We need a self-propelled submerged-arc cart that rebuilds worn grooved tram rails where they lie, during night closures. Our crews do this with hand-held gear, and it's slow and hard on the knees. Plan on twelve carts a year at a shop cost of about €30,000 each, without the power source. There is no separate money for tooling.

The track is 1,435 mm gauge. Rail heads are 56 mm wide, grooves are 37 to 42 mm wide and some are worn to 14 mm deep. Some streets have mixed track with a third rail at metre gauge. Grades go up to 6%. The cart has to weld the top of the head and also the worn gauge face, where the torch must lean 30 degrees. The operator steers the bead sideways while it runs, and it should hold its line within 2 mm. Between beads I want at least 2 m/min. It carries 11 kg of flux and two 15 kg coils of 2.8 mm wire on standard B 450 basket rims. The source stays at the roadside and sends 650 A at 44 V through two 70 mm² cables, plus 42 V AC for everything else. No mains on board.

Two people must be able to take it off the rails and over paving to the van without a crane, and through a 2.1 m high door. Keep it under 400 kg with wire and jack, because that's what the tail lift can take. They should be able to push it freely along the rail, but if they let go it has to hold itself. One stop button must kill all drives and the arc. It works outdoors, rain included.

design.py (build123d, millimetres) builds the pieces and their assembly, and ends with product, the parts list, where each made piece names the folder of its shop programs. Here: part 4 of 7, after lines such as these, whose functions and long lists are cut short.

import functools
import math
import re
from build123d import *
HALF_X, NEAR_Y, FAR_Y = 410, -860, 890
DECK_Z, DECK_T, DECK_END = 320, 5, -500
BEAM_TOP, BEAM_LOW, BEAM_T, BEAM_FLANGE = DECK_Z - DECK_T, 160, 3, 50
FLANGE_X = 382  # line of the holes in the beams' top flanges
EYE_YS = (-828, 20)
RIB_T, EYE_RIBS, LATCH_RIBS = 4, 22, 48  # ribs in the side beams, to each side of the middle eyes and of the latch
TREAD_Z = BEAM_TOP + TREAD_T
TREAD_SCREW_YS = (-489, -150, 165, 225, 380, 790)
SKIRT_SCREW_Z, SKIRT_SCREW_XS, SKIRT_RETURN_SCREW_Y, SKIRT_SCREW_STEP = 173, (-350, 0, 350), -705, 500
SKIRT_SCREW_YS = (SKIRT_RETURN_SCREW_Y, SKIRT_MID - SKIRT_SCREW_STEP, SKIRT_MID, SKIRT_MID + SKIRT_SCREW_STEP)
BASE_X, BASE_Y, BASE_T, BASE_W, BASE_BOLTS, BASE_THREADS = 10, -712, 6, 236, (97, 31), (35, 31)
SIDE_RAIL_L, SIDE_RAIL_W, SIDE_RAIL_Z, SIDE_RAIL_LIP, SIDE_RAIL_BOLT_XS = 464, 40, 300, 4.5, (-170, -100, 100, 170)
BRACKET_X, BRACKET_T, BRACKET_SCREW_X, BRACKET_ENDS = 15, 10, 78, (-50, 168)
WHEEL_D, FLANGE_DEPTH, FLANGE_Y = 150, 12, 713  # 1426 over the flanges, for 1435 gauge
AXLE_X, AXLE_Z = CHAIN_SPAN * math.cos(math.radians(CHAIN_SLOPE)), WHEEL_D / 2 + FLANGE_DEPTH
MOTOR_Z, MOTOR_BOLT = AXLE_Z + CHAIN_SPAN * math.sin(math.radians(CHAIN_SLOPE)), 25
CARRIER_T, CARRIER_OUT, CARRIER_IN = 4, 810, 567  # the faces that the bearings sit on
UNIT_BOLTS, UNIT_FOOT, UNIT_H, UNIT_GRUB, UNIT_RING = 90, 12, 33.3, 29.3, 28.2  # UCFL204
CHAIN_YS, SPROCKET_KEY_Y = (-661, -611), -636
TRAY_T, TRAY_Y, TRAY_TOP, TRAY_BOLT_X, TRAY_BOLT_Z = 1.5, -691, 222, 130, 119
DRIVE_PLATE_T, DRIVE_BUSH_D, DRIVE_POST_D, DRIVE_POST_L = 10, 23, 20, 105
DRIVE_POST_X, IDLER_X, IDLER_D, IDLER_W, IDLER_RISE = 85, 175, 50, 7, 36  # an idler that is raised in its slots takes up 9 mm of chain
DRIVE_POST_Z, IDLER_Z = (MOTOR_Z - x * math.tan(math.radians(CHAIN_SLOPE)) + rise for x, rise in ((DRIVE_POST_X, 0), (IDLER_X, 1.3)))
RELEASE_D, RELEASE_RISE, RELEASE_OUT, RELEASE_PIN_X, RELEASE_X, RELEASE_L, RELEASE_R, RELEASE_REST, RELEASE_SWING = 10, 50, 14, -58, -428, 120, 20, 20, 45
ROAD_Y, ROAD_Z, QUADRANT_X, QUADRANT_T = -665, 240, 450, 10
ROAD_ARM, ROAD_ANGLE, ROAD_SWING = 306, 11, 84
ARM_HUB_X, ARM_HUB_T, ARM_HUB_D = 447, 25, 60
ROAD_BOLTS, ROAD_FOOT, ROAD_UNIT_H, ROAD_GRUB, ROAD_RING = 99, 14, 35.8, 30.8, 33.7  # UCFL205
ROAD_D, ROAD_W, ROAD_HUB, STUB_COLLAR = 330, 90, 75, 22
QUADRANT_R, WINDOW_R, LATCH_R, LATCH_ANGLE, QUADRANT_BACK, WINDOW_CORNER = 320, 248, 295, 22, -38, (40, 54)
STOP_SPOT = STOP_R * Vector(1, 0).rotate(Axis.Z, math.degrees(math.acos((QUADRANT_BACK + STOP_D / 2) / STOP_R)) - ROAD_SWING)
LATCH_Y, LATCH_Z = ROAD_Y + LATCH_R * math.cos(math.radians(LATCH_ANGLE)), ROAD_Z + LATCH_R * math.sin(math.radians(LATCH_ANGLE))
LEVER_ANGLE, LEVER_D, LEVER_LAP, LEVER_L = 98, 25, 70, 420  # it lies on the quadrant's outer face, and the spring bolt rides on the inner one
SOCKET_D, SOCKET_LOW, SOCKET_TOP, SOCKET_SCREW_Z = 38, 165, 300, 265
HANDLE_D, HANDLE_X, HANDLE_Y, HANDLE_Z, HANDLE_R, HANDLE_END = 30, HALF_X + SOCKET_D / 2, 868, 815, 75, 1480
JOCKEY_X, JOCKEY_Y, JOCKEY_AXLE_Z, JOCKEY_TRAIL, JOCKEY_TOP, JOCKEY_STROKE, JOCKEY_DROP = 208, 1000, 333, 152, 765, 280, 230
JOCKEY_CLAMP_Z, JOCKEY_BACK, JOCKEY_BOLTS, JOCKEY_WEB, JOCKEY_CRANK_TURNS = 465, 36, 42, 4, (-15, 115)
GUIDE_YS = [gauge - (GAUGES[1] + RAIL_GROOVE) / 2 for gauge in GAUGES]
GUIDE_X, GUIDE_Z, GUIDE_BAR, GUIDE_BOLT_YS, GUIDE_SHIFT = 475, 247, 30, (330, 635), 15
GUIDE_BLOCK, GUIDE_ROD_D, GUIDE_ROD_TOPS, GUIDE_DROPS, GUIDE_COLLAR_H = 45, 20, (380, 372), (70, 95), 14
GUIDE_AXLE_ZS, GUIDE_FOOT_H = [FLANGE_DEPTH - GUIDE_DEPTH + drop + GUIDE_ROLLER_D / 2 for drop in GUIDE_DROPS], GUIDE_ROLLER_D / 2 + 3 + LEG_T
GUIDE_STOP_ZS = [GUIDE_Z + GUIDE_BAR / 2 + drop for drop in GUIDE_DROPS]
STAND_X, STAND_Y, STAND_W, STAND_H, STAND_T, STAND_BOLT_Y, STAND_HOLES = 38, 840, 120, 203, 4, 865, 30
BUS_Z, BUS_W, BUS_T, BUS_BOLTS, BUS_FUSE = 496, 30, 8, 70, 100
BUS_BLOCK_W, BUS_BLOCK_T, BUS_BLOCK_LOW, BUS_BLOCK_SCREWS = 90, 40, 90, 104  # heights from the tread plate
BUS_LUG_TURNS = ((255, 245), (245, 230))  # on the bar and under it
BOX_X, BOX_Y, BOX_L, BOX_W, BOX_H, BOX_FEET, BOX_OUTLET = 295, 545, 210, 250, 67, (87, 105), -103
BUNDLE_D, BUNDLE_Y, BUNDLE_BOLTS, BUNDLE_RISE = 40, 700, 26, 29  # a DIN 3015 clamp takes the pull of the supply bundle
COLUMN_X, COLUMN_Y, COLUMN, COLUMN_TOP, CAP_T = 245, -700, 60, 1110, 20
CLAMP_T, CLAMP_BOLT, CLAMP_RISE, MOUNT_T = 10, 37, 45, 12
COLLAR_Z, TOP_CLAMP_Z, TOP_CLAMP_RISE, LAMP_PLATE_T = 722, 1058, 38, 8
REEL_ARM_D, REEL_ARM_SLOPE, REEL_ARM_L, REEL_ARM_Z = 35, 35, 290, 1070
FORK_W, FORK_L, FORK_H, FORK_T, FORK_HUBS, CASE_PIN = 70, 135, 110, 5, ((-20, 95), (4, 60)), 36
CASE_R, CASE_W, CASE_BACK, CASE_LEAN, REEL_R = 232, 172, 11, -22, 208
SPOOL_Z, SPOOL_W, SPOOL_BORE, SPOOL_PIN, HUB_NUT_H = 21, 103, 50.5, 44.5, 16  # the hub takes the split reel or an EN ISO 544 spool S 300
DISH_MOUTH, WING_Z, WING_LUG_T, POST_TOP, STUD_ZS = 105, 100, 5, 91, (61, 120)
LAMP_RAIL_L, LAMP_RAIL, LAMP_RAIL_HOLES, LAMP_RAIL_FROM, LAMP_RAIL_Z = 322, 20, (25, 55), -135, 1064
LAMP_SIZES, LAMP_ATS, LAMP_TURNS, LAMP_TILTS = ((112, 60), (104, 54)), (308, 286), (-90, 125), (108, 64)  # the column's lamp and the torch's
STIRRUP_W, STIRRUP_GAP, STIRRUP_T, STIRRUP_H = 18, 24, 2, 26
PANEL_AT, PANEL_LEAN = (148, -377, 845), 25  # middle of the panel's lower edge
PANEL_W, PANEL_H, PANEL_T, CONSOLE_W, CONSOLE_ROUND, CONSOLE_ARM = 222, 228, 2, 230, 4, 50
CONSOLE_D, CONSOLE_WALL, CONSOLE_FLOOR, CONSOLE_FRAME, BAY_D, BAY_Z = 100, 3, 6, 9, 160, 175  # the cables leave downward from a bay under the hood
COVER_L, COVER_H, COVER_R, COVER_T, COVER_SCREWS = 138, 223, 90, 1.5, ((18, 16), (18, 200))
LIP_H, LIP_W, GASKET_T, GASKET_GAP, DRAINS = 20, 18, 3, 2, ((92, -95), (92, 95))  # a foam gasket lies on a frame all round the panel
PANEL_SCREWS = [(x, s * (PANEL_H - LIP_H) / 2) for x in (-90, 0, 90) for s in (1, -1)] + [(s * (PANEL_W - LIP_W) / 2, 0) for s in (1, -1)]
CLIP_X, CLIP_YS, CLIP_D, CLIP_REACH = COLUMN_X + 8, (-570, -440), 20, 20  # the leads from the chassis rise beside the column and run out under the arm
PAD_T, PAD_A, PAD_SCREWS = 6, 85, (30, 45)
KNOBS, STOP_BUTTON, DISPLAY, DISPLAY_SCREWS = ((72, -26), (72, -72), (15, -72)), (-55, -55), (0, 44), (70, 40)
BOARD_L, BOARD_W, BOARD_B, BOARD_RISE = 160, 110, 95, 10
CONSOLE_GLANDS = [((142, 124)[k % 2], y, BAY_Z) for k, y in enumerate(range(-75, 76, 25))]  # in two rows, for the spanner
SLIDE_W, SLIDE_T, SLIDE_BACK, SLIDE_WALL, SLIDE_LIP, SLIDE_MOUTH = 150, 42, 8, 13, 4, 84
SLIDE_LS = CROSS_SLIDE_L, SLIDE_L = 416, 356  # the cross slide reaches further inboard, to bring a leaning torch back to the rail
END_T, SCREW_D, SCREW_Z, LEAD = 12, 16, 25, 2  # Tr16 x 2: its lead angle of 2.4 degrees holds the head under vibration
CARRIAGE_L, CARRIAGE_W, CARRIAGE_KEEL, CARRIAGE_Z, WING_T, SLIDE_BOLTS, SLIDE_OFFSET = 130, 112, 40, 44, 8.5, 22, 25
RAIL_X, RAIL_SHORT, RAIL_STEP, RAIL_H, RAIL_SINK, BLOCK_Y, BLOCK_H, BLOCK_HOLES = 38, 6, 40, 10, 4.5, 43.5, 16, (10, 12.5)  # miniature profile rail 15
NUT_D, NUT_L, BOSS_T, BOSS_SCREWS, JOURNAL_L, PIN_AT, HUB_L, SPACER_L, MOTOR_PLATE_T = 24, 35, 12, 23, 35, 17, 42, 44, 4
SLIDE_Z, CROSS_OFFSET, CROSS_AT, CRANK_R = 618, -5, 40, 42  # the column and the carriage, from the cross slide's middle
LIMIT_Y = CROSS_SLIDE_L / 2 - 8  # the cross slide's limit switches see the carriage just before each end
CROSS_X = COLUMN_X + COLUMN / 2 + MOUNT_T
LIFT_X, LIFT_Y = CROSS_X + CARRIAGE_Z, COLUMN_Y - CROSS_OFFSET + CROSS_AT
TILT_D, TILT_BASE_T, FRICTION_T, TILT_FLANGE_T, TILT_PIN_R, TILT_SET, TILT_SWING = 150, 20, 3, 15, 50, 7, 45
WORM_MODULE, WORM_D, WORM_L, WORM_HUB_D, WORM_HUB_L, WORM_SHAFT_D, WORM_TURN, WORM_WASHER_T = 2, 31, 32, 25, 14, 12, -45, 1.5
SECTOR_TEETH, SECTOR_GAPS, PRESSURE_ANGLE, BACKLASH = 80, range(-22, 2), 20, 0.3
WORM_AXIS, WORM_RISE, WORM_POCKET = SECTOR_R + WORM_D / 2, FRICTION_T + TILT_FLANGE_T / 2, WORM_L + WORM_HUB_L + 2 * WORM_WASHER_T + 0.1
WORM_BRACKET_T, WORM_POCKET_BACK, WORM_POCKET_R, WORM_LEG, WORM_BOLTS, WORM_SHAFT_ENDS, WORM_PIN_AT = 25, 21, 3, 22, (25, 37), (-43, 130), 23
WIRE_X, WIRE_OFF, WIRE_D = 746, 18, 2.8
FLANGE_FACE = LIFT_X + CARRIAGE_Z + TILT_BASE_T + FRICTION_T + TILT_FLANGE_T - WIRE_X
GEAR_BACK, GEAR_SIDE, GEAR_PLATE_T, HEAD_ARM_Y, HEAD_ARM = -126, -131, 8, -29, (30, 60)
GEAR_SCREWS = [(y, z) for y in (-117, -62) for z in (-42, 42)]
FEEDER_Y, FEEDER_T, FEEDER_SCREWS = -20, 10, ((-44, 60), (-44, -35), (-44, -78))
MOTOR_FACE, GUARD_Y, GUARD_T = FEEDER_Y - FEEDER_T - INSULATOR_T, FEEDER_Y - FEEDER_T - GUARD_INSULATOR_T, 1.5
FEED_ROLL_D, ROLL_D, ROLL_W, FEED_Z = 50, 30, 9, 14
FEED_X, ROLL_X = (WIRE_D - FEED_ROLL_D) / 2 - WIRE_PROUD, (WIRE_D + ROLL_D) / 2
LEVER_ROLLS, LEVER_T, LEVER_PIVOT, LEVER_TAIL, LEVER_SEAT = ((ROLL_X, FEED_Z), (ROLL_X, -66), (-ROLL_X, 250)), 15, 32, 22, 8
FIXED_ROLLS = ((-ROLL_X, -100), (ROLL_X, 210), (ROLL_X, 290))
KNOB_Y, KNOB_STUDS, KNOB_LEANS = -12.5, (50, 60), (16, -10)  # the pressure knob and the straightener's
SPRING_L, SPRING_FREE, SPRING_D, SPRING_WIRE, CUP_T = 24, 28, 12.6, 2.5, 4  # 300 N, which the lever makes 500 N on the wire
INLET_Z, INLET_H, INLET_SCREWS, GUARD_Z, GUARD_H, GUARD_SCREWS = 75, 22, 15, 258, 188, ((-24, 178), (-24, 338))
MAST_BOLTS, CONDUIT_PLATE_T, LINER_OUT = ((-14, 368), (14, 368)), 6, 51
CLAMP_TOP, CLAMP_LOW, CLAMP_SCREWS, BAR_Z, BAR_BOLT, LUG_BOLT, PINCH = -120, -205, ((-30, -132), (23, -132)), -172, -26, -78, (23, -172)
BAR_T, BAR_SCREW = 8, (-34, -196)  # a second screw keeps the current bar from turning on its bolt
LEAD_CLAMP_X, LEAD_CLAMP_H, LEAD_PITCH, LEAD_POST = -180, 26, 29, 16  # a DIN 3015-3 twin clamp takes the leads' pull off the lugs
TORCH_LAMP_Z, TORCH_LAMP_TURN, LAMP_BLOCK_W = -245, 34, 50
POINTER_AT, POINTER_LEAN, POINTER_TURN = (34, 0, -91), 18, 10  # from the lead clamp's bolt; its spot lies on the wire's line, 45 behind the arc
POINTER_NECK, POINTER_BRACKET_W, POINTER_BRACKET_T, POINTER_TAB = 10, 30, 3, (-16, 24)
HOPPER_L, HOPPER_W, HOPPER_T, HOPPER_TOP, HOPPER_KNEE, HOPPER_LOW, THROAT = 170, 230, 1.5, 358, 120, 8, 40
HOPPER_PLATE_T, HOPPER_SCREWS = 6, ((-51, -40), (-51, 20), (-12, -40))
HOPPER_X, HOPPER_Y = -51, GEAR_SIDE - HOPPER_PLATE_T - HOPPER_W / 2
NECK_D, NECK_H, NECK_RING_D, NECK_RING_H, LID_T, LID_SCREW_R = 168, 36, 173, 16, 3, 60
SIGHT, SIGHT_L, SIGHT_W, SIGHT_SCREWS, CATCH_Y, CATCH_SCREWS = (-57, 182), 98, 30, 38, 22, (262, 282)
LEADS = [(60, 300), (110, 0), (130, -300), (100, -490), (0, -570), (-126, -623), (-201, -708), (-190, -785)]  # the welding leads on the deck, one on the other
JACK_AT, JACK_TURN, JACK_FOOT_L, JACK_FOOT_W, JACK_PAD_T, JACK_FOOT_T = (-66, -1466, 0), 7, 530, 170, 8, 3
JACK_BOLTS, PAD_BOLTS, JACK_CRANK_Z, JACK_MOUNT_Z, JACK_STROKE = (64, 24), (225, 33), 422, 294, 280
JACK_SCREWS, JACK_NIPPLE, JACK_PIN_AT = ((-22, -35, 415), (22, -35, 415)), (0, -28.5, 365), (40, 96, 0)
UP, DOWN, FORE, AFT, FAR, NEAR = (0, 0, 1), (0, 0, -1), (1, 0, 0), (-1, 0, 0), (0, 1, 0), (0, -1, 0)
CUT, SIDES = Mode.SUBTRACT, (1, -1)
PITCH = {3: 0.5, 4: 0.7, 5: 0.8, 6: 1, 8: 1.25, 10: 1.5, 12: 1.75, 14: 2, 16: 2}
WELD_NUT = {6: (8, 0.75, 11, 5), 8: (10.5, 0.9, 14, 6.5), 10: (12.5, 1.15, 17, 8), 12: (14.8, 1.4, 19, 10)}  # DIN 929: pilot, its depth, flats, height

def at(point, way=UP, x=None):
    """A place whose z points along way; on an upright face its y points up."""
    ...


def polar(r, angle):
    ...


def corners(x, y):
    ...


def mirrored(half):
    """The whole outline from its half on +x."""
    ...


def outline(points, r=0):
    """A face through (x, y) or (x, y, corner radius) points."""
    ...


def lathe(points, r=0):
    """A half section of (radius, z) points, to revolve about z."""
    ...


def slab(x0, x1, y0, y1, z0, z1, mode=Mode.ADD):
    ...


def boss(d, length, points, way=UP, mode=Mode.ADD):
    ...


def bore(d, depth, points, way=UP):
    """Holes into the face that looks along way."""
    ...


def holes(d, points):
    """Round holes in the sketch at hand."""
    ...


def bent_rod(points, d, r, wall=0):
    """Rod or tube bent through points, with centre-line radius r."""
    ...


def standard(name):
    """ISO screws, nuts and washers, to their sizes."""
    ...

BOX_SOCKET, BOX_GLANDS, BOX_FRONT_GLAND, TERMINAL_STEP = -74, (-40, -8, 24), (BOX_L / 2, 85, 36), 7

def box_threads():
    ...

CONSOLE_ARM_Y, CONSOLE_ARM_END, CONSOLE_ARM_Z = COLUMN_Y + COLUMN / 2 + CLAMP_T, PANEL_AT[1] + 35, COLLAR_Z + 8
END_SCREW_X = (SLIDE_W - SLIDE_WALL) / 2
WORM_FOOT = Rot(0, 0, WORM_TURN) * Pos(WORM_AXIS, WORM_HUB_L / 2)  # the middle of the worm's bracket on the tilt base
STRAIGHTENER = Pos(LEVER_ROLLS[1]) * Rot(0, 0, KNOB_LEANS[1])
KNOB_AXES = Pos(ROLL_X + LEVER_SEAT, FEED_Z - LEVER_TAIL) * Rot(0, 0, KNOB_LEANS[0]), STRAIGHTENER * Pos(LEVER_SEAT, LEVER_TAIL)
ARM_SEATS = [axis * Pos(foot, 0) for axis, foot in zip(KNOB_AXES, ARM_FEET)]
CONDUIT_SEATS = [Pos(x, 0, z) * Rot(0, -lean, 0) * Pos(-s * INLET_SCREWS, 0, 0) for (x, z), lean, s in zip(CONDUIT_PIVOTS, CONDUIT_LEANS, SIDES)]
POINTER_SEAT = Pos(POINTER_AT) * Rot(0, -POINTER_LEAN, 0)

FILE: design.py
def make_jack_leg():
    with BuildPart() as leg:
        with BuildSketch():
            RectangleRounded(176, 104, 16)
            holes(9, corners(*JACK_BOLTS))
        extrude(amount=5)
        with BuildSketch(Plane.XY.offset(5)):  # turned-up rim
            RectangleRounded(176, 104, 16)
            RectangleRounded(168, 96, 12, mode=CUT)
        extrude(amount=5)
        revolve(lathe([(22, 5), (29, 5), (25, 12), (25, 395), (8.1, 395), (8.1, 365), (22, 365)]), Axis.Z)
    return leg.part


def make_jack_tube():
    with BuildPart() as outer:
        boss(57, 352, [(0, 0, 40)])
        slab(-29, 29, -35, 35, 390, 446)
        slab(-24, 24, 18, 38, JACK_MOUNT_Z - 50, JACK_MOUNT_Z + 42)
        boss(62, 56, [(0, 30, JACK_MOUNT_Z)], FAR)  # pipe mount
        bore(51, 46, [(0, 86, JACK_MOUNT_Z)], FAR)
        bore(16, 62, [(31, 64, JACK_MOUNT_Z)], FORE)
        bore(16, 62, [(0, 64, JACK_MOUNT_Z + 31)])
        bore(50.4, 358, [(0, 0, 40)], DOWN)
        boss(16, 340, [(0, 0, 60)])  # lead screw
        bore(5, 10, JACK_SCREWS, NEAR)
        bore(6, 5, [JACK_NIPPLE], NEAR)
        bore(13.1, 60, [(0, -35, JACK_CRANK_Z)], NEAR)
        bore(26.2, 14.2, [(0, -15.1, JACK_CRANK_Z)], NEAR)
    return outer.part


def make_jack_cover():
    with BuildPart() as cover:
        extrude(Plane.XZ * outline(mirrored([(28.98, 446), (28.98, 400), (35, 400, 2), (35, 420, 2), (31, 424), (31, 449, 5)])), amount=36, both=True)
    return cover.part


def make_jack_crank():
    with BuildPart() as crank:
        add(bent_rod([(0, 20, 0), (0, -54, 0), (0, -54, -165), (0, -170, -165)], 13, 18))
        boss(26, 14, [(0, -15, 0)], FAR)  # bevel gear
    return crank.part


def make_grease_nipple():  # DIN 71412 A, M6, short thread
    with BuildPart() as nipple:
        revolve(lathe([(0, -3), (3, -3), (3, 3), (2, 5), (3.25, 7), (2, 9), (0, 9)]), Axis.Z)
        with BuildSketch():
            RegularPolygon(3.5, 6, major_radius=False)
        extrude(amount=3)
    return nipple.part


def make_jack_pin():
    """Its ring hangs on a chain from the mount."""
    with BuildPart() as pin:
        revolve(lathe([(0, 0), (7, 0), (8, 2), (8, 72), (10, 72), (10, 80), (0, 80)]), Axis.Z)
        with Locations(at((-10, 0, 88), NEAR)):
            Torus(15, 1.5)
    return pin.part


# Places

def turned(angle):
    return Rot(0, 0, angle)


def within(frames, *places):
    """Each of places in each of frames."""
    return [frame * place for frame in frames for place in places]


def flat(points, z=0, way=UP):
    return [at((x, y, z), way) for x, y in points]


def outward(x, y, z, across=None):
    """A place on the front of the cart and its twin on the rear, both looking outward."""
    return [at((s * x, y, z), (s, 0, 0), across) for s in SIDES]


HOME = Location()
CHASSIS, SWIVELS, CROSSES, LIFTS, TILTS = "chassis", "column", "cross carriage", "lift carriage", "head"
WHEELS = ["front wheel", "rear wheel", "far front wheel", "far rear wheel"]
AXLES = [at((s * AXLE_X, -FLANGE_Y, AXLE_Z), FAR) for s in SIDES] + [at((s * AXLE_X, FLANGE_Y, AXLE_Z), NEAR) for s in SIDES]
AXLE_UNITS = within(AXLES, Pos(0, 0, FLANGE_Y - CARRIER_OUT), at((0, 0, FLANGE_Y - CARRIER_IN), DOWN, AFT))
UNIT_HOLES = [(s * UNIT_BOLTS / 2, 0) for s in SIDES]
CLUTCH = at((0, -CARRIER_IN, MOTOR_Z), NEAR)
CLUTCH_SPROCKETS = [at((0, CHAIN_YS[1], MOTOR_Z), NEAR), at((0, CHAIN_YS[0], MOTOR_Z), FAR, FORE)]
AXLE_SPROCKETS = [at((AXLE_X, CHAIN_YS[0], AXLE_Z), FAR), at((-AXLE_X, CHAIN_YS[1], AXLE_Z), NEAR, AFT)]
DRIVE_PLATE = at((0, -CARRIER_IN - DRIVE_POST_L, 0), NEAR)
DRIVE_POSTS = [at((s * x, -CARRIER_IN, z), NEAR) for x, z in ((DRIVE_POST_X, DRIVE_POST_Z), (IDLER_X, IDLER_Z)) for s in SIDES]
IDLERS = [at((s * IDLER_X, y - IDLER_W / 2, IDLER_Z), FAR) for s, y in zip(SIDES, CHAIN_YS)]
RELEASE = Pos(0, -CARRIER_IN - RELEASE_OUT, MOTOR_Z + RELEASE_RISE) * Rot(RELEASE_REST, 0, 0)
ROAD_UNITS = outward(HALF_X, ROAD_Y, ROAD_Z, UP)
ROAD_HOLES = [(s * ROAD_BOLTS / 2, 0) for s in SIDES]
STUBS = [at((s * x, ROAD_Y + polar(ROAD_ARM, ROAD_ANGLE)[0], ROAD_Z + polar(ROAD_ARM, ROAD_ANGLE)[1]), (s, 0, 0)) for s, x in zip(SIDES, (ARM_HUB_X + ARM_HUB_T, QUADRANT_X + QUADRANT_T))]
ROAD_WHEELS = ["front road wheel", "rear road wheel"]
ROAD_ENDS = outward(ARM_HUB_X + ARM_HUB_T, ROAD_Y, ROAD_Z) + within(STUBS, Pos(0, 0, STUB_COLLAR + ROAD_HUB + 0.5))
STOP_AT = (ROAD_Y + STOP_SPOT.X, ROAD_Z + STOP_SPOT.Y)
QUADRANT = at((-QUADRANT_X - QUADRANT_T, ROAD_Y, ROAD_Z), FORE)
LEVER = QUADRANT * turned(LEVER_ANGLE) * at((QUADRANT_R - LEVER_LAP, 0, -LEVER_D / 2), FORE)
LATCH = Pos(-FLANGE_X, LATCH_Y, TREAD_Z)
SIDE_RAIL = at((0, NEAR_Y - SIDE_RAIL_W / 2, SIDE_RAIL_Z), FORE)
BRACKET = at((BRACKET_X, NEAR_Y - SIDE_RAIL_W, SIDE_RAIL_Z), NEAR)
RAIL_BOLTS = [at((x, NEAR_Y, SIDE_RAIL_Z - SIDE_RAIL_W / 2), FAR) for x in SIDE_RAIL_BOLT_XS]
BRACKET_SCREWS = within([BRACKET], *flat(corners(BRACKET_SCREW_X, SIDE_RAIL_W / 2)))
EYES = [(s * FLANGE_X, y, z) for y, z in zip(EYE_YS, (DECK_Z, TREAD_Z)) for s in SIDES]
RIB_SPOTS = [(s, EYE_YS[1] + y) for s, y in corners(1, EYE_RIBS)] + [(-1, LATCH_Y + s * LATCH_RIBS) for s in SIDES]  # side, y
RIBS = [at((s * (HALF_X - BEAM_T), y, (BEAM_TOP + BEAM_LOW) / 2), (0, -s, 0), UP) for s, y in RIB_SPOTS]
TREAD_SCREWS = [(s * FLANGE_X, y) for y in TREAD_SCREW_YS for s in SIDES]
BOX_SCREWS = [(BOX_X + x, BOX_Y + y) for x, y in corners(*BOX_FEET)]  # the first two stand over the front beam
STAND_SCREWS = [(STAND_X + s * STAND_HOLES, STAND_BOLT_Y) for s in SIDES]
SKIRT_SCREWS = [p for y in SKIRT_SCREW_YS for p in outward(HALF_X, y, SKIRT_SCREW_Z)] + [at((x, NEAR_Y, SKIRT_SCREW_Z), NEAR) for x in SKIRT_SCREW_XS]
TRAY_BOLTS = [at((s * TRAY_BOLT_X, -CARRIER_IN, TRAY_BOLT_Z), FAR) for s in SIDES]
SOCKETS = [Pos(HANDLE_X, HANDLE_Y, SOCKET_LOW), Pos(-HANDLE_X, HANDLE_Y, SOCKET_LOW) * turned(180)]
JOCKEYS = [Pos(JOCKEY_X, JOCKEY_Y, JOCKEY_AXLE_Z), Pos(-JOCKEY_X, JOCKEY_Y, JOCKEY_AXLE_Z) * turned(180)]
JOCKEY_TUBES, GUIDE_RODS = ["front jockey tube", "rear jockey tube"], ["near guide", "far guide"]
JOCKEY_CRANKS = [JOCKEYS[0] * turned(JOCKEY_CRANK_TURNS[0]), JOCKEYS[1] * turned(JOCKEY_CRANK_TURNS[1])]
JOCKEY_HUBS = within(JOCKEYS, at((JOCKEY_TRAIL, 0, 0), FAR))
JOCKEY_SCREWS = [(s * JOCKEY_X + k * JOCKEY_BOLTS, JOCKEY_Y - JOCKEY_BACK, JOCKEY_CLAMP_Z) for s, k in corners(1, 1)]
GUIDES = [Pos(GUIDE_X + (GUIDE_BAR + GUIDE_BLOCK) / 2, y, 0) for y in GUIDE_YS]
GUIDE_ROLLERS = [guide * at((0, 0, z), NEAR) for guide, z in zip(GUIDES, GUIDE_AXLE_ZS)]
GUIDE_WHEELS = [f"{guide} roller" for guide in GUIDE_RODS]
GUIDE_COLLAR = GUIDES[1] * Pos(0, 0, GUIDE_STOP_ZS[1] + GUIDE_COLLAR_H / 2) * turned(-30)
GUIDE_CLAMPS = within([*within(GUIDES, Pos(0, 0, GUIDE_Z)), GUIDE_COLLAR], at((GUIDE_ROD_D / 2 + 20, 0, 0), FORE, DOWN))
STAND = at((STAND_X, STAND_Y, TREAD_Z), NEAR)
BUS = Pos(STAND_X, STAND_Y - BUS_BLOCK_T / 2, BUS_Z)
BUS_BLOCK_HOLES = [(s * STAND_HOLES, BUS_BLOCK_SCREWS) for s in SIDES]
BUS_LUGS = ([BUS * Pos(s * BUS_BOLTS, 0, BUS_T) * turned(a) for s, a in zip(SIDES, BUS_LUG_TURNS[0])]
            + [BUS * at((s * BUS_BOLTS, 0, 0), DOWN, (*polar(1, a), 0)) for s, a in zip(SIDES, BUS_LUG_TURNS[1])])
BOX = Pos(BOX_X, BOX_Y, TREAD_Z)
BOX_PORTS = within([BOX], *[at((x, -BOX_W / 2, 36), NEAR) for x in BOX_GLANDS], at(BOX_FRONT_GLAND, FORE), at((0, BOX_OUTLET, 0), DOWN))
SUPPLY, SENSE_FUSE = BOX * at((BOX_SOCKET, -BOX_W / 2, 36), NEAR), BUS * at((BUS_FUSE, 0, 0), DOWN)
BUNDLE = Pos(-FLANGE_X, BUNDLE_Y, TREAD_Z + BUNDLE_RISE)
BUNDLE_SCREWS = [(-FLANGE_X, BUNDLE_Y + s * BUNDLE_BOLTS) for s in SIDES]
LEAD_TIES = [at((*LEADS[k], 341), Vector(LEADS[k + 1]) - Vector(LEADS[k - 1])) for k in (1, 3, 5, 6)]
HOUSING = Pos(COLUMN_X, COLUMN_Y, DECK_Z + BASE_T)
CONSOLE = Pos(PANEL_AT) * Rot(0, PANEL_LEAN, 0)
MOUTH = CONSOLE * at((0, 0, PANEL_H / 2), AFT)
PANEL = MOUTH * Pos(0, 0, GASKET_GAP)
CLIPS = [at((CLIP_X, y, CONSOLE_ARM_Z - CONSOLE_ARM / 2), DOWN, AFT) for y in CLIP_YS]
COVERS = within([CONSOLE], at((0, -CONSOLE_W / 2, 0), NEAR), at((0, CONSOLE_W / 2 + COVER_T, 0), NEAR))
COVER_HOLES = within(COVERS[:1], *flat(COVER_SCREWS)) + within(COVERS[1:], *flat(COVER_SCREWS, COVER_T, DOWN))
SHELL_HOLES = within([MOUTH], *flat(PANEL_SCREWS)) + COVER_HOLES
CONSOLE_FEET = within([CONSOLE * Pos(PAD_A, 0)], *flat(corners(*PAD_SCREWS), CONSOLE_FLOOR))  # two behind the shell, two in it
CONSOLE_BACK = CONSOLE * at((CONSOLE_D, 0, BOARD_B), AFT)
CONSOLE_PORTS = within([CONSOLE], *[at(p, DOWN) for p in CONSOLE_GLANDS])
REEL_ARM = Pos(COLUMN_X - COLUMN / 2 - CLAMP_T, COLUMN_Y, REEL_ARM_Z) * Rot(0, REEL_ARM_SLOPE - 90, 0)
FORK = REEL_ARM * Pos(0, 0, REEL_ARM_L)
CASES = [at((FORK * Pos(x, s * FORK_W / 2, z)).position, (0, s, 0), (polar(1, CASE_LEAN)[0], 0, polar(1, CASE_LEAN)[1])) for s, (x, z) in zip((-1, 1), FORK_HUBS)]
REELS = ["near reel", "far reel"]
SLIDES = [at((CROSS_X, COLUMN_Y - CROSS_OFFSET, SLIDE_Z), FORE, DOWN), at((LIFT_X, LIFT_Y, SLIDE_Z - SLIDE_OFFSET), FORE)]
SLIDE_BODIES, SLIDE_SCREWS = [SWIVELS, CROSSES], ["cross screw", "lift screw"]
CARRIAGES = [SLIDES[0] * Pos(0, CROSS_AT), SLIDES[1] * Pos(0, SLIDE_OFFSET)]
SLIDE_ENDS, SLIDE_CAPS = ([slide * at((0, s * length / 2, SCREW_Z), (0, s, 0), (s, 0, 0)) for slide, length in zip(SLIDES, SLIDE_LS)] for s in SIDES)
SLIDE_MOUNTS = [SLIDES[0] * Pos(0, CROSS_OFFSET), SLIDES[1] * Pos(0, SLIDE_OFFSET)]
END_HOLES = flat([(s * END_SCREW_X, 0) for s in SIDES], END_T)
LIMITS = within(SLIDES[:1], *flat([(0, s * LIMIT_Y) for s in SIDES], 0, DOWN))
THRUSTS = within(SLIDE_ENDS, Pos(0, 0, END_T))
HUBS = within(THRUSTS, Pos(0, 0, 8))
SLIDE_MOTOR = THRUSTS[0] * Pos(0, 0, BOSS_T + SPACER_L + MOTOR_PLATE_T)
CRANK = HUBS[1] * Pos(0, 0, HUB_L)
RAILS = within(SLIDES, *[at((s * RAIL_X, 0, SLIDE_BACK), UP, FAR) for s in SIDES])
TILT_BASE = at((LIFT_X + CARRIAGE_Z, LIFT_Y, SLIDE_Z), FORE)
HEAD = Pos(0, LIFT_Y, SLIDE_Z) * Rot(-TILT_SET, 0, 0) * Pos(WIRE_X, -WIRE_OFF, 0)
TILT_FACE = HEAD * at((FLANGE_FACE, WIRE_OFF, 0), FORE)
WORM_SEAT = TILT_BASE * WORM_FOOT * Pos(0, 0, TILT_BASE_T)
WORM = WORM_SEAT * at((0, -WORM_HUB_L / 2, WORM_RISE), FAR, AFT) * turned(SECTOR_TEETH * (TILT_SET + WORM_TURN))
TILT_CRANK = WORM * Pos(0, 0, WORM_SHAFT_ENDS[1])
FEED = HEAD * at((FEED_X, 0, FEED_Z), FAR)
ROLLS = [HEAD * at((x, -ROLL_W / 2, z), FAR) for x, z in LEVER_ROLLS + FIXED_ROLLS]
FEEDER = HEAD * at((0, FEEDER_Y, 0), NEAR)
LEVERS = within([FEEDER], Pos(*LEVER_ROLLS[0], -LEVER_T), STRAIGHTENER * at((0, 0, 0), DOWN), at(LEVER_ROLLS[2], DOWN, AFT))
ARMS, KNOB_LINES = within([FEEDER], *ARM_SEATS), within(within([FEEDER], *KNOB_AXES), at((0, 0, FEEDER_Y - KNOB_Y), FORE))
SLEEVES = [HEAD * at((x, FEEDER_Y, z), FAR) for x, z in FEEDER_SCREWS + GUARD_SCREWS]
LEVER_CLAMPS = within(LEVERS[1:], Pos(0, LEVER_PIVOT, LEVER_T))
ROLL_CARRIERS = ["pressure lever"] + [TILTS] * (len(ROLLS) - 1)
SPRING_CUP = KNOB_LINES[0] * Pos(0, 0, SPRING_L)
HOLDERS = within([HEAD], Pos(0, 0, INLET_Z), *CONDUIT_SEATS)
MAST_SEATS = within([HEAD], *[at((x, FEEDER_Y - FEEDER_T - CONDUIT_PLATE_T, z), NEAR) for x, z in MAST_BOLTS])
HOLDER_SEATS = within(HOLDERS[1:], *[at((s * INLET_SCREWS, FEEDER_Y - FEEDER_T - CONDUIT_PLATE_T, 0), NEAR) for s in SIDES])

TORCH_LUGS = within([HEAD], at((LUG_BOLT, FEEDER_Y - BAR_T, BAR_Z), NEAR, AFT), at((LUG_BOLT, FEEDER_Y, BAR_Z), FAR, AFT))
BAR_SEATS = [HEAD * at((x, FEEDER_Y - BAR_T, z), NEAR) for x, z in ((BAR_BOLT, BAR_Z), BAR_SCREW)]
LEAD_CLAMP = HEAD * at((LEAD_CLAMP_X, FEEDER_Y - BAR_T / 2, BAR_Z), DOWN)
LAMP_BLOCK = HEAD * Pos(0, 0, TORCH_LAMP_Z) * turned(TORCH_LAMP_TURN)
LAMP_RAILS = [at((COLUMN_X + COLUMN / 2 + LAMP_PLATE_T + LAMP_RAIL / 2, COLUMN_Y + LAMP_RAIL_FROM, LAMP_RAIL_Z), FAR),
              LAMP_BLOCK * at((-sum(LAMP_RAIL_HOLES) / 2, -(LAMP_BLOCK_W + LAMP_RAIL) / 2, 0), FORE)]
STIRRUPS = [rail * at(Vector(way) * LAMP_RAIL / 2 + Vector(0, 0, z), way, UP) * turned(a) for rail, way, z, a in zip(LAMP_RAILS, (AFT, FORE), LAMP_ATS, LAMP_TURNS)]
LAMPS = [stirrup * Pos(0, 0, STIRRUP_H) * Rot(0, -tilt, 0) for stirrup, tilt in zip(STIRRUPS, LAMP_TILTS)]
POINTER_FOOT = LEAD_CLAMP * at((0, 0, LEAD_CLAMP_H / 2 + 3), DOWN) * turned(POINTER_TURN)
POINTER = POINTER_FOOT * POINTER_SEAT
LAMP_BODIES = [SWIVELS, TILTS]
HOPPER = HEAD * Pos(HOPPER_X, HOPPER_Y, 0)
LID = HOPPER * Pos(0, 0, HOPPER_TOP + HOPPER_T + NECK_H)
WINDOW = HOPPER * at((SIGHT[0], -HOPPER_W / 2, SIGHT[1]), NEAR)
CATCH = HOPPER * turned(90) * at((CATCH_Y, -HOPPER_L / 2, 0), NEAR)
VALVE = HOPPER * Pos(0, 0, HOPPER_LOW - 2)
JACK = Pos(JACK_AT) * turned(JACK_TURN)
JACK_LEG = JACK * Pos(0, 0, JACK_PAD_T + JACK_FOOT_T)
JACK_CRANK = JACK_LEG * Pos(0, 0, JACK_CRANK_Z)

FITTED, STANDARD, COUNTS = {}, {}, {}


def fit(name, body, piece, *places, way=UP, travel=None, via=None, item=None):
    """Copies of a piece on a body, or in equal shares on several. Each comes in from way, in the piece's own axes;
    via is a move that brings it there, in the cart's axes, with x mirrored on the rear half.
    A stock part that is used in several places is one item of the parts list, and its copies are numbered on."""
    item = item or name
    if isinstance(piece, str):
        STANDARD[item], piece = piece, standard(piece)
    before = COUNTS.get(item, 0)
    COUNTS[item] = before + len(places)
    bodies, size = [body] if isinstance(body, str) else body, piece.bounding_box(optimal=False).size
    travel = travel or round(sum(abs(a * b) for a, b in zip(size, way))) + 2
    FITTED[name] = [(f"{item}-{before + k + 1}", bodies[k * len(bodies) // len(places)], tuple(pointing(place, way)), travel, via and (math.copysign(1, place.position.X) * via[0], *via[1:]))
                    for k, place in enumerate(places)]
    return [place * piece for place in places]


def pointing(place, way=UP):
    return [round(v, 4) + 0 for v in (place * Pos(way)).position - place.position]


def point(place, *offset):
    return [round(v, 2) + 0 for v in (place * Pos(*offset)).position]


def copies(name, share=(0, 1)):
    """The names of a piece's copies; share (k, n) takes the k-th of n equal shares."""
    return [copy for copy, *_ in shared(name, share)]


def shared(name, share):
    k, n = share
    return FITTED[name][k * len(FITTED[name]) // n:(k + 1) * len(FITTED[name]) // n]


def put(first, last=None, share=(0, 1)):
    """Steps for the assembly's lines from first to last; copies that come the same way go in together."""
    names, steps = list(FITTED), []
    for name in names[names.index(first):names.index(last or first) + 1]:
        ways = {}
        for copy, _, *route in shared(name, share):
            ways.setdefault(tuple(route), []).append(copy)
        steps += [{"put": batch, **({"path": [[v * travel for v in way], via]} if via else {"from": way, "travel": travel})} for (way, travel, via), batch in ways.items()]
    return steps


def together(*names, share=(0, 1)):
    """The parts of one bought unit, which come in as the first does."""
    return [{**put(names[0], share=share)[0], "put": [copy for name in names for copy in copies(name, share)]}]


def each(count, *names, first=0, of=None):
    return [step for k in range(first, first + count) for step in together(*names, share=(k, of or count))]


def aside(group, steps, way, travel):
    return [{"group": group, "steps": steps}, {"put": ["@" + group], "from": list(way), "travel": travel}]


def joined(kind, name, *others):
    """Joins each copy of a piece to its own copies of the others."""
    joins = []
    for other in others:
        a, b = copies(name), copies(other)
        count = max(len(a), len(b))
        joins += [[a[k * len(a) // count], b[k * len(b) // count], kind] for k in range(count)]
    return joins


def joint(name, kind, on, place, span=None, moves=None, axis=UP, **more):
    return {"name": name, "type": kind, "on": on, "moves": moves or name, "at": point(place, 0, 0, 0), "axis": pointing(place, axis), **({"range": list(span)} if span else {}), **more}


def thread(d, depth, points, way=UP, male=False, pitch=None):
    """Threads of a bought piece, into the face that looks along way."""
    return [{"male": male, "d": d, "pitch": pitch or PITCH[d], "from": list(Vector(p)), "to": list(Vector(p) - Vector(way) * depth)} for p in points]


def bought(what, material, finish, grams, *threads, **more):
    return {"bought": what, "material": material, "finish": finish, "grams": grams, **({"threads": sum(threads, [])} if threads else {}), **more}


def cable(d, finish, *runs):
    """Each run is a body and the points along it."""
    stations = [(body, Vector(p)) for body, *points in runs for p in points]
    spots = [p for _, p in stations]
    ways = [((b - p).normalized() + (p - a).normalized()).normalized() for a, p, b in zip([2 * spots[0] - spots[1], *spots], spots, [*spots[1:], 2 * spots[-1] - spots[-2]])]
    return {"d": d, "finish": finish, "through": [[body, [round(v, 1) for v in p], [round(v, 3) for v in way]] for (body, p), way in zip(stations, ways)]}


def along(place, *reaches, axis=UP):
    return [point(place, *(Vector(axis) * reach)) for reach in reaches]


def spots(place, *points):
    return [point(place, *p) for p in points]


STEEL, STAINLESS, ALUMINIUM = "mild steel S235", "stainless steel 304", "aluminium 6061-T6"
YELLOW, ZINC, BLACK, BLUE, DARK, RED = "#f2cf16 paint", "zinc steel", "#222327 paint", "#1c3566 paint", "black plastic", "#c8232a plastic"
MADE = {  # material, finish, coat: pieces
    (STEEL, YELLOW, "powder"): ["Front beam", "Rear beam", "End beam", "Wheel carrier", "Cross member", "Beam rib", "Corner pad", "Doubler", "Deck", "Deck pad", "Tow pad", "Stop pin", "Chain tray", "Handle socket", "Jockey bracket",
                                "Outer skirt", "Long skirt", "Bus stand", "Handle side", "Crossbar", "Tie bar", "Handle brace", "Console cover", "Guard", "Jack foot",
                                "Near carrier gusset", "Far carrier gusset"],
    (STEEL, BLACK, "powder"): ["Console panel", "Pointer bracket"],
    ("PA12", DARK, None): ["Console shell"],  # sintered: twelve a year don't pay for a mould
    (STEEL, ZINC, "zinc"): ["Jack bracket", "Spigot plate", "Jack spigot", "Base plate", "Base gusset", "Quadrant", "Nose block", "Edge strip", "Road lever", "End washer", "Guide spacer", "Guide bar",
                            "Guide block", "Guide rod", "Guide foot", "Swivel housing", "Column foot", "Column", "Column cap", "Slide mount", "Clamp plate", "Console arm plate", "Collar plate",
                            "Console arm", "Console post", "Console pad", "Reel arm plate", "Lamp plate", "Reel arm", "Reel fork", "Reel axle", "Bearing boss", "Screw hub", "Crank arm", "Spring cup",
                            "Motor plate", "Tilt base", "Head arm", "Lead post", "Gear plate", "Feeder plate", "Conduit plate", "Lid",
                            "Drive plate", "Drive post", "Release rod", "Far guide rod", "Guide strip", "Guide plate", "Guide gusset", "Brake washer", "Pressure lever"],
    ("structural steel S355", ZINC, "zinc"): ["Road arm", "Quadrant hub", "Stub axle", "Tilt flange", "Worm shaft"],
    (STEEL, "blackened steel", "black"): ["Roll lever", "Knob block"],
    ("steel C45", ZINC, "zinc"): ["Axle", "Guide roller"],
    ("alloy steel 42CrMo4", "blackened steel", "black"): ["Road shaft"],
    ("steel C45", "steel", "oil"): ["Rail wheel", "Feed roll"],
    (STAINLESS, "stainless steel", None): ["Hopper plate", "Hopper back", "Hopper side", "Hopper front", "Hopper face", "Sight frame", "Hopper top", "Hopper neck", "Hopper throat", "Hopper stub",
                                           "Neck ring", "Slag screen", "Screen bail", "Inlet guide", "Conduit end", "Conduit inlet", "Nozzle collar"],
    (ALUMINIUM, BLACK, "powder"): ["Slide body", "Cross slide body", "Slide end", "Slide cap", "Carriage", "Pressure arm", "Straightener arm"],
    (ALUMINIUM, "aluminium", None): ["Guide holder", "Lid plug"],
    ("aluminium 6063-T6", BLACK, "powder"): ["Lamp rail"],
    ("aluminium 6063-T6", "aluminium", "anodise"): ["Side rail"],
    ("copper", "copper", None): ["Bus bar", "Current bar", "Contact tube"],
    ("brass C360", "brass", None): ["Torch clamp", "Pressure thimble"],
    ("phosphor bronze", "bronze", None): ["Thrust washer"],
    ("phenolic laminate", "#d9d6c4 plastic", None): ["Friction disc", "Tilt sleeve", "Pin sleeve", "Worm bracket", "Feeder insulator", "Guard insulator", "Insulating sleeve", "Roll hub", "Roll disc"],
    ("phenolic laminate", "#b4b6b0 plastic", None): ["Bus insulator"],
    ("phenolic laminate", DARK, None): ["Lamp block"],
    ("acetal (POM)", DARK, None): ["Chain idler"],
    ("foam", "black rubber", None): ["Panel gasket"],  # closed-cell EPDM
    ("acrylic", "clear", None): ["Sight glass"],
    ("rubber", "black rubber", None): ["Jack pad"],
    ("spring steel", "steel", None): ["Pressure spring", "Brake spring"],
    ("FR4", "green plastic", None): ["Control board"],
}
AXLE_UNIT, ROAD_UNIT = (f"two-bolt flange bearing {size}, sealed, with set screws" for size in ("UCFL204", "UCFL205"))
JOCKEY_WHEEL = "trailer jack with jockey wheel 200 x 50, tube 48, self-locking lead screw 3 mm a turn, stroke 280, 150 kg"
TRAVEL_MOTOR = "two-stage worm gear motor 24 V, 100 W, 560:1, 5.3 rpm, 50 N m, self-locking, encoder"
TOOTH_CLUTCH = "spring-applied tooth clutch, released by 24 V, 12 W, or by its self-returning hand cam, with monitoring contact, 100 N m, bore 20, with stub shaft"
SLIDE_DRIVE, FEED_DRIVE = "DC planetary gear motor D36 with encoder, 24 V 30 W, 120 rpm, 1.8 N m", "wire feed worm gear motor 38 V, 120 W, 75:1, 65 rpm, 10 N m, encoder"
LEAD_SCREW, SPRING_BOLT = "self-locking trapezoidal lead screw Tr16 x 2, one end machined, with round bronze nut", "spring bolt 20 mm with plate, zinc-plated"
ROAD_WHEEL, TRAILER_JACK = "wheel 330 x 90, ribbed tyre on steel rim, roller bearing 20, 200 kg", "side-wind pipe-mount jack with lead screw 3 mm a turn, stroke 280, 900 kg"
WIRE_REEL, BRAKE_HUB = "body of a clear split reel 415 for basket rims, bore 50.5, with two moulded-in studs M10", "brake hub 50 x 103 for wire reels, with ring nut and drag knob"
FLUX_VALVE = "flux valve 25 mm with butterfly and hose elbow"
COLUMN_LAMP, TORCH_LAMP = "LED work lamp 112 x 112, 24 V 36 W, IP67", "LED work lamp 104 x 104, 24 V 18 W, IP67"
FLUX_NOZZLE = "concentric flux nozzle with side inlet 25 mm, enamelled body and alumina mouth for 1600 C"
PROFILE_RAIL, TOGGLE_LATCH = "profile rail and carriage miniature 15, standard, rail cut to length, 4.61 kN, black chrome", "toggle latch with wire hook, stainless"
GLAND, GRIP, KEY = "GLAND M16", "rubber handle grip", "parallel key DIN6885 A"


def bought_pieces():
    sprocket = bought("sprocket 08B-1, 15 teeth, bore 20, keyway 6", "steel C45", "steel", 330, thread(6, 12.5, [(0, 22.5, 14)], FAR))
    lug, sleeve = bought("cable lug DIN46235 70 mm2, M12", "copper", "tin", 55), bought("heat-shrink sleeve 24/8, red", "PVC", RED, 6)
    unit_box = lambda what, grams: bought(what, ALUMINIUM, "aluminium", grams)
    return {
        "Slot nut": bought("T-slot nut for profile, slot 8, M8", STEEL, ZINC, 10, thread(8, 7.6, [(0, 0, 1.2)])),
        **{name: bought(f"weld nut DIN929 M{d}", STEEL, YELLOW, grams, thread(d, WELD_NUT[d][3] + WELD_NUT[d][1], [(0, 0, WELD_NUT[d][3])])) for name, d, grams in (
            ("Weld nut", 12, 14), ("Base nut", 10, 10), ("Socket nut", 8, 5), ("Tread nut", 6, 3), ("Stand nut", 6, 3), ("Skirt nut", 6, 3))},
        "Bracket washer": bought("pair of wedge-lock washers M8, 13.5 x 8.7 x 2.5", STEEL, ZINC, 2), "Guide pin": bought("slotted spring pin ISO 8752 4 x 30, heavy duty", "spring steel", "steel", 2),
        "Lever plug": bought("ribbed plug for tube 25 x 2.5", "LDPE", DARK, 3),
        "Handle plug": bought("ribbed plug for tube 30 x 2", "LDPE", DARK, 4), "Arm plug": bought("ribbed plug for square tube 50 x 3", "LDPE", DARK, 12),
        "Rail cap": bought("end cap for profile 40 x 80", "PA6", DARK, 14),
        "Near tread plate": bought("five-bar tread plate EN 1386, 3 mm, cut to size", "aluminium 5052-H32", "aluminium", 4700),
        "Far tread plate": bought("five-bar tread plate EN 1386, 3 mm, cut to size for the far half", "aluminium 5052-H32", "aluminium", 4700),
        "Lifting eye": bought("eye bolt DIN580 M12, 340 kg, steel C15E, zinc-plated", STEEL, ZINC, 163, thread(12, 20.5, [(0, 0, 0)], male=True)),
        "Column eye": bought("eye bolt DIN580 M16, 700 kg, steel C15E, zinc-plated", STEEL, ZINC, 280, thread(16, 27, [(0, 0, 0)], male=True)),
        **{name: {"bought": GLAND, "finish": DARK} for name in ("Deck gland", "Box gland", "Console gland")},
        "Gland nut": bought("lock nut for cable glands M16 x 1.5", "PA6", DARK, 2, thread(16, 5, [(0, 0, 5)], pitch=1.5)),
        "Travel motor": bought(TRAVEL_MOTOR, "aluminium A380", "#5d646b paint", 4100, thread(6, 14, [(x, y, 0) for x, y in corners(MOTOR_BOLT, MOTOR_BOLT)])),
        "Travel motor shaft": bought(TRAVEL_MOTOR, "steel C45", "steel", 900),
        "Clutch coil": bought(TOOTH_CLUTCH, STEEL, ZINC, 950), "Clutch rotor": bought(TOOTH_CLUTCH, "steel C45", "steel", 590),
        "Release cam": bought(TOOTH_CLUTCH, "steel C45", "steel", 120), "Return spring": bought(TOOTH_CLUTCH, "spring steel", "steel", 7),
        "Drive bush": bought("wrapped composite bush 20 x 23 x 10", STEEL, "bronze", 8),
        **{name: bought(f"{KEY} {size}", "steel C45", "steel", grams) for name, size, grams in (
            ("Roll key", "5 x 5 x 10", 2), ("Clutch key", "6 x 6 x 20", 5), ("Feed key", "6 x 6 x 20", 5), ("Drive key", "6 x 6 x 50", 14), ("Axle key", "6 x 6 x 50", 14), ("Wheel key", "8 x 7 x 40", 17))},
        "Drive sprocket": sprocket, "Axle sprocket": sprocket,
        **{f"{side} grip ring": bought("push-on grip ring for plain shafts, 20 x 36.5 x 3", "spring steel", ZINC, 3) for side in ("Outer", "Inner")},
        "Axle bearing": bought(AXLE_UNIT, "cast iron", BLUE, 340), "Road bearing": bought(ROAD_UNIT, "cast iron", BLUE, 535),
        "Axle bearing insert": bought(AXLE_UNIT, "bearing steel 100Cr6", "steel", 110, thread(6, 4.1, [(0, UNIT_RING / 2, UNIT_GRUB)], FAR)),
        "Road bearing insert": bought(ROAD_UNIT, "bearing steel 100Cr6", "steel", 120, thread(6, 4.3, [(0, ROAD_RING / 2, ROAD_GRUB)], FAR)),
        "Chain": bought("endless chain ISO 606 08B-1 x 60, with connecting link", "steel C45", "steel", 530),
        "Lever grip": bought(f"{GRIP} 25 x 105", "rubber", "black rubber", 35), "Handle grip": bought(f"{GRIP} 30 x 110", "rubber", "black rubber", 45),
        "Switch grip": bought(f"{GRIP} 30 x 110 with hold-to-run switch, 24 V 2 A, IP65", "rubber", "black rubber", 70),
        "Road rim": bought(ROAD_WHEEL, STEEL, ZINC, 900), "Road tyre": bought(ROAD_WHEEL, "rubber", "black rubber", 1700),
        "Spring bolt body": bought(SPRING_BOLT, STEEL, ZINC, 300), "Spring bolt": bought(SPRING_BOLT, STEEL, ZINC, 750),
        "Latch spring": bought(SPRING_BOLT, "spring steel", ZINC, 12),
        "Clamping lever": bought("adjustable clamping lever M8 x 20, lever 63 mm, zinc", "zinc", BLACK, 75, thread(8, 20, [(0, 0, 0)], male=True)),
        "Guide axle": bought("stainless dowel pin ISO 2338 12 m6 x 55", STAINLESS, "stainless steel", 49),
        "Guide roller bush": bought("wrapped composite bush 12 x 14 x 20", STEEL, "bronze", 6),
        "Guide collar": bought("set collar 20 x 36 x 14, M8", STEEL, ZINC, 74, thread(8, 8, [(18, 0, 0)], FORE)),
        **{name: {"bought": "BEARING 6200"} for name in ("Roll core", "Roll")},
        **{name: bought("sealed ball bearing with V-groove for wire straighteners, 10 x 32 x 9", "bearing steel 100Cr6", "steel", grams) for name, grams in (("Vee roll core", 9), ("Vee roll", 30))},
        **{name: {"bought": "BEARING 6001"} for name in ("Thrust bearing", "Thrust bearing core")},
        "Bus lug": lug, "Torch lug": lug, "Bus lug sleeve": sleeve, "Torch lug sleeve": sleeve,
        "Lug washer": bought("heavy washer DIN7349 13 x 30 x 6", STEEL, ZINC, 27),
        "Lug spring washer": bought("conical spring washer DIN6796 13 x 29 x 3, 3.95 free", "spring steel", ZINC, 12),
        "Lead clamp": bought("ribbed half of a twin clamp DIN 3015-3, group 2, 16 mm", "PA6", DARK, 12),
        "Lead clamp cover": bought("cover plate DIN 3015-3, group 2", STEEL, ZINC, 35),
        "Deck box": bought("die-cast enclosure 250 x 210 x 67, IP66, drilled", "aluminium A380", "#d3d6d8 paint", 1300, thread(4, 14, [(x, y, BOX_H - 4) for x, y in corners(BOX_L / 2 - 8, BOX_W / 2 - 8)]),
                           thread(4, 4.5, [(x, y, 5) for x, y in box_threads()]), thread(16, 3, [(x, -BOX_W / 2, 36) for x in BOX_GLANDS], NEAR, pitch=1.5),
                           thread(16, 3, [BOX_FRONT_GLAND], FORE, pitch=1.5), thread(16, 5, [(0, BOX_OUTLET, 0)], DOWN, pitch=1.5), thread(20, 3, [(BOX_SOCKET, -BOX_W / 2, 36)], NEAR, pitch=1.5)),
        "Deck box lid": bought("lid of die-cast enclosure 250 x 210", "aluminium A380", "#d3d6d8 paint", 560),
        "Converter": unit_box("converter 42 V AC to 24 V DC, 15 A, with rectified 58 V rail, each fused", 700),
        "Speed drive": unit_box("DC motor speed drive 20 to 80 V, 10 A, with run, direction, set value and encoder inputs", 220),
        "Isolating amplifier": bought("isolating amplifier, two channels, 2.5 kV: 0 to 100 V in to 0 to 5 V, and 0 to 5 V in to 0 to 10 V; supply 24 V", "PA6", "grey plastic", 90),
        "Supply socket": bought("keyed panel connector M23, 9 pins, four of them 30 A, IP67, thread M20 x 1.5", "zinc", "nickel", 45,
                                thread(20, 10, [(0, 0, 0)], male=True, pitch=1.5), thread(23, 12, [(0, 0, 18)], male=True, pitch=1)),
        "Supply plug": bought("keyed cable plug M23, 9 sockets, four of them 30 A, IP67", "zinc", "nickel", 120, thread(23, 12.5, [(0, 0, 6)], DOWN, pitch=1)),
        "Sense fuse": bought("sealed fuse holder on a stud M6, with fuse 6.3 x 32, 0.5 A, 250 V DC, 10 kA", "PA6", DARK, 20, thread(6, 7, [(0, 0, 0)], male=True)),
        **{name: bought("ribbed half of a clamp DIN 3015-1, group 5, 40 mm", "PP", DARK, 25) for name in ("Bundle saddle", "Bundle clamp")},
        "Bundle cover": bought("cover plate DIN 3015-1, group 5", STEEL, ZINC, 48),
        "Cable clip": bought("rubber-lined cable clamp 20 x 12 with long tab, M5", STEEL, ZINC, 11),
        "Contactor": bought("safety contactor, coil 24 V, four poles 20 A at 110 V DC, with mirror contact", "PA6", "grey plastic", 200),
        "Jockey screw": bought("knob screw M12 x 28", STEEL, DARK, 50, thread(12, 28, [(0, 0, 28)], male=True)),
        "Jockey clamp": bought(JOCKEY_WHEEL, STEEL, ZINC, 700, thread(12, 18, [(0, 42, 0)], FAR)), "Jockey tube": bought(JOCKEY_WHEEL, STEEL, ZINC, 1200), "Jockey leg": bought(JOCKEY_WHEEL, STEEL, ZINC, 1700),
        "Jockey crank": bought(JOCKEY_WHEEL, STEEL, ZINC, 700), "Jockey knob": bought(JOCKEY_WHEEL, "PP", DARK, 35),
        "Jockey rim": bought(JOCKEY_WHEEL, STEEL, ZINC, 600), "Jockey tyre": bought(JOCKEY_WHEEL, "rubber", "black rubber", 750),
        "Swivel bush": bought("wrapped composite bush 50 x 55 x 40", STEEL, "bronze", 125),
        "Profile rail": bought(PROFILE_RAIL, "bearing steel 100Cr6", "blackened steel", 370), "Cross rail": bought(PROFILE_RAIL, "bearing steel 100Cr6", "blackened steel", 433),
        "Rail block": bought(PROFILE_RAIL, "bearing steel 100Cr6", "blackened steel", 59, thread(3, 4, [(x, y, BLOCK_H) for x, y in corners(*BLOCK_HOLES)])),
        "Shell insert": {"bought": "INSERT M4x6"}, "Board insert": {"bought": "INSERT M3x4"},
        **{name: bought("slotted spring pin ISO 8752 4 x 20, heavy duty", "spring steel", "steel", 1.3) for name in ("Cross pin", "Release pin")},
        "Display": bought("graphic LCD module 240 x 128 with touch keys, I2C, 5 V, with sealed window", "PC", "#33424d plastic", 160, thread(3, 8, [(x, y, 0) for x, y in corners(*DISPLAY_SCREWS)])),
        "Stop button": bought("mushroom stop button D22, latching, two NC contacts, IP65", "PA6", RED, 70, thread(22, 20, [(0, 0, 0)], male=True, pitch=1.5)),
        "Setting knob": bought("panel potentiometer 22 mm, 10 kohm, with knob, IP65", "PA6", DARK, 40, thread(22, 20, [(0, 0, 0)], male=True, pitch=1.5)),
        "Panel nut": bought("lock nut for panel units M22 x 1.5", "PA6", DARK, 3, thread(22, 5, [(0, 0, 5)], pitch=1.5)),
        "Reel case": bought("moulded wire reel case 490 x 160", "PP", "#17181b plastic", 1400),
        "Reel hub": bought(BRAKE_HUB, "PA6", DARK, 245, thread(50, HUB_NUT_H + 6, [(0, 0, SPOOL_Z + SPOOL_W + HUB_NUT_H)], male=True, pitch=3)),
        "Hub nut": bought(BRAKE_HUB, "PA6", DARK, 15, thread(50, HUB_NUT_H, [(0, 0, HUB_NUT_H)], pitch=3)),
        "Brake knob": bought(BRAKE_HUB, "PA6", RED, 30, thread(8, 17, [(0, 0, 0)], male=True)),
        "Reel": bought(WIRE_REEL, "PC", "clear", 1100), "Reel stud": bought(WIRE_REEL, STEEL, ZINC, 36, thread(10, STUD_ZS[1] - POST_TOP, [(0, 0, STUD_ZS[1] - STUD_ZS[0])], male=True)),
        "Reel flange": bought("loose flange of a clear split reel 415", "PC", "clear", 500), "Wing washer": bought("large washer ISO7093 10.5 x 30 x 2.5", STEEL, ZINC, 12),
        "Wire coil": bought("15 kg of cored surfacing wire 2.8 mm on a basket rim EN ISO 544 B 450", STEEL, "#5a4a4c paint", 15000),
        "Wing nut": {"bought": "DIN315 M10", "finish": ZINC},
        **{name: bought(LEAD_SCREW, "steel C45", "steel", grams, thread(16, length + END_T - 1, [(0, 0, 0)], male=True, pitch=LEAD))
           for name, length, grams in zip(("Cross lead screw", "Lead screw"), SLIDE_LS, (625, 540))},
        "Lead nut": bought(LEAD_SCREW, "phosphor bronze", "bronze", 80, thread(16, NUT_L, [(0, 0, NUT_L)], pitch=LEAD)),
        "Crank handle": bought("revolving handle 18 x 48, M6", "PA6", DARK, 25, thread(6, 6, [(0, 0, 0)], male=True)),
        "Tilt worm": bought("stock worm, module 2, one start, right-handed, pitch diameter 31, bore 12, hub drilled for a pin", "steel C45", "blackened steel", 200),
        "Worm washer": bought("composite thrust washer 12 x 24 x 1.5", STEEL, "bronze", 4), "Worm pin": bought("slotted spring pin ISO 8752 4 x 24, heavy duty", "spring steel", "steel", 1.6),
        "Tilt pin": bought("hardened dowel pin ISO 8734 12 x 35", "bearing steel 100Cr6", "steel", 31),
        "Motor spacer": bought("spacer sleeve 10 x 5.3 x 44", STEEL, ZINC, 19),
        "Limit switch": bought("inductive proximity switch M8 x 1, flush, 2 mm on all metals, 24 V, NPN normally closed, IP67, with lock nut", STAINLESS, "stainless steel", 10,
                               thread(8, SLIDE_BACK, [(0, 0, 0)], male=True, pitch=1)),
        "Slide motor": bought(SLIDE_DRIVE, STEEL, "steel", 440, thread(3, 7, [(x, y, 0) for x, y in corners(*polar(14, 45))], DOWN)), "Slide motor shaft": bought(SLIDE_DRIVE, "steel C45", "steel", 20),
        "Tilt washer": bought("heavy washer DIN7349 17 x 40 x 6, hardened", "steel C45", ZINC, 48),
        "Tilt springs": bought("stack of six disc springs DIN 2093 A, 31.5 x 16.3 x 1.75, 3870 N each, in three nested pairs, 12.6 free", "spring steel", "blackened steel", 47),
        "Feed motor": bought(FEED_DRIVE, "aluminium A380", "#9a9da0 paint", 6200, thread(6, 16, [(x, MOTOR_FACE, z) for x, z in FEEDER_SCREWS], FAR),
                             thread(8, 18, [(GEAR_BACK, y, z) for y, z in GEAR_SCREWS], AFT), thread(8, 18, [(x, GEAR_SIDE, z) for x, z in HOPPER_SCREWS], NEAR)),
        "Feed motor shaft": bought(FEED_DRIVE, "steel C45", "steel", 900, thread(8, 16, [(0, 0, 6.5)])),
        "Lever pivot": bought("shoulder screw ISO7379 10 x 16, M8", "alloy steel 42CrMo4", "blackened steel", 25, thread(8, 13, [(0, 0, 0)], male=True)),
        "Roll shim": bought("shim ring DIN988 10 x 16 x 0.5", STEEL, "steel", 0.5),
        "Roll spacer": bought("spacer sleeve 16 x 10.5 x 15.5", STEEL, ZINC, 14), "Roll washer": bought("shim ring DIN988 10 x 16 x 1", STEEL, "steel", 1),
        **{name: bought(f"star knob DIN6336 50, stud M8 x {stud}", "PA6", DARK, 55, thread(8, stud, [(0, 0, 0)], male=True)) for name, stud in zip(("Pressure knob", "Straightener knob"), KNOB_STUDS)},
        "Holder spacer": bought("spacer sleeve 10 x 5.3 x 10", STEEL, ZINC, 4),
        "Working conduit": bought("wire conduit 19 mm with steel liner, 650 long", "rubber", "black rubber", 260),
        "Spare conduit": bought("wire conduit 19 mm with steel liner, 810 long", "rubber", "black rubber", 310),
        "Column lamp": bought(COLUMN_LAMP, "aluminium A380", BLACK, 680), "Column lamp lens": bought(COLUMN_LAMP, "PC", "white plastic", 35),
        "Torch lamp": bought(TORCH_LAMP, "aluminium A380", BLACK, 450), "Torch lamp lens": bought(TORCH_LAMP, "PC", "white plastic", 27),
        "Lamp stirrup": bought("stainless stirrup for work lamps, 24 between its ears, for M6", STAINLESS, "stainless steel", 22),
        "Pointer": bought("laser spot pointer, 650 nm, class 2, 10 to 30 V, 20 mA, IP67, barrel 20 with focus ring, neck M16 x 1.5", ALUMINIUM, BLACK, 110,
                          thread(16, POINTER_NECK, [(0, 0, POINTER_NECK)], male=True, pitch=1.5)),
        "Torch liner": bought("steel torch liner 4 x 8.8, 360 long, with funnel nipple M12", STAINLESS, "stainless steel", 145, thread(12, 12, [(0, 0, 0)], male=True)),
        "Contact tip": bought("contact tip M12 for 2.8 mm wire, with coned inlet, 800 A", "copper", "copper", 110, thread(12, 12.8, [(0, 0, 12.8)], male=True)),
        "Nozzle screw": {"bought": STANDARD["Nozzle screw"], "finish": "blackened steel"},
        "Flux nozzle": bought(FLUX_NOZZLE, "aluminium A356", "white paint", 165), "Nozzle mouth": bought(FLUX_NOZZLE, "ceramic", "#dcd8d2 paint", 38),
        "Lid catch": bought(TOGGLE_LATCH, STAINLESS, "stainless steel", 60), "Catch hook": bought(TOGGLE_LATCH, STAINLESS, "stainless steel", 14),
        "Flux valve": bought(FLUX_VALVE, "aluminium A356", "aluminium", 170, thread(5, 4, [(19, 0, -14)], FORE)), "Flux gate": bought(FLUX_VALVE, STAINLESS, "stainless steel", 25),
        "Flux hose": bought("flux hose 25 x 31, translucent", "silicone", "#d9dbc4 plastic", 170, tube=31),
        "Jack leg": bought(TRAILER_JACK, STEEL, ZINC, 1900), "Jack tube": bought(TRAILER_JACK, STEEL, BLACK, 2600, thread(5, 10, JACK_SCREWS, NEAR), thread(6, 3.3, [JACK_NIPPLE], NEAR)),
        "Grease nipple": bought("grease nipple DIN71412 A M6, short thread", STEEL, ZINC, 2, thread(6, 3, [(0, 0, 0)], male=True)), "Jack cover": bought(TRAILER_JACK, STEEL, ZINC, 120),
        "Jack crank": bought(TRAILER_JACK, STEEL, ZINC, 400), "Jack grip": bought(TRAILER_JACK, "rubber", "black rubber", 20), "Jack pin": bought("locking pin 16 x 72 with ball, ring and chain", STEEL, ZINC, 130),
    }
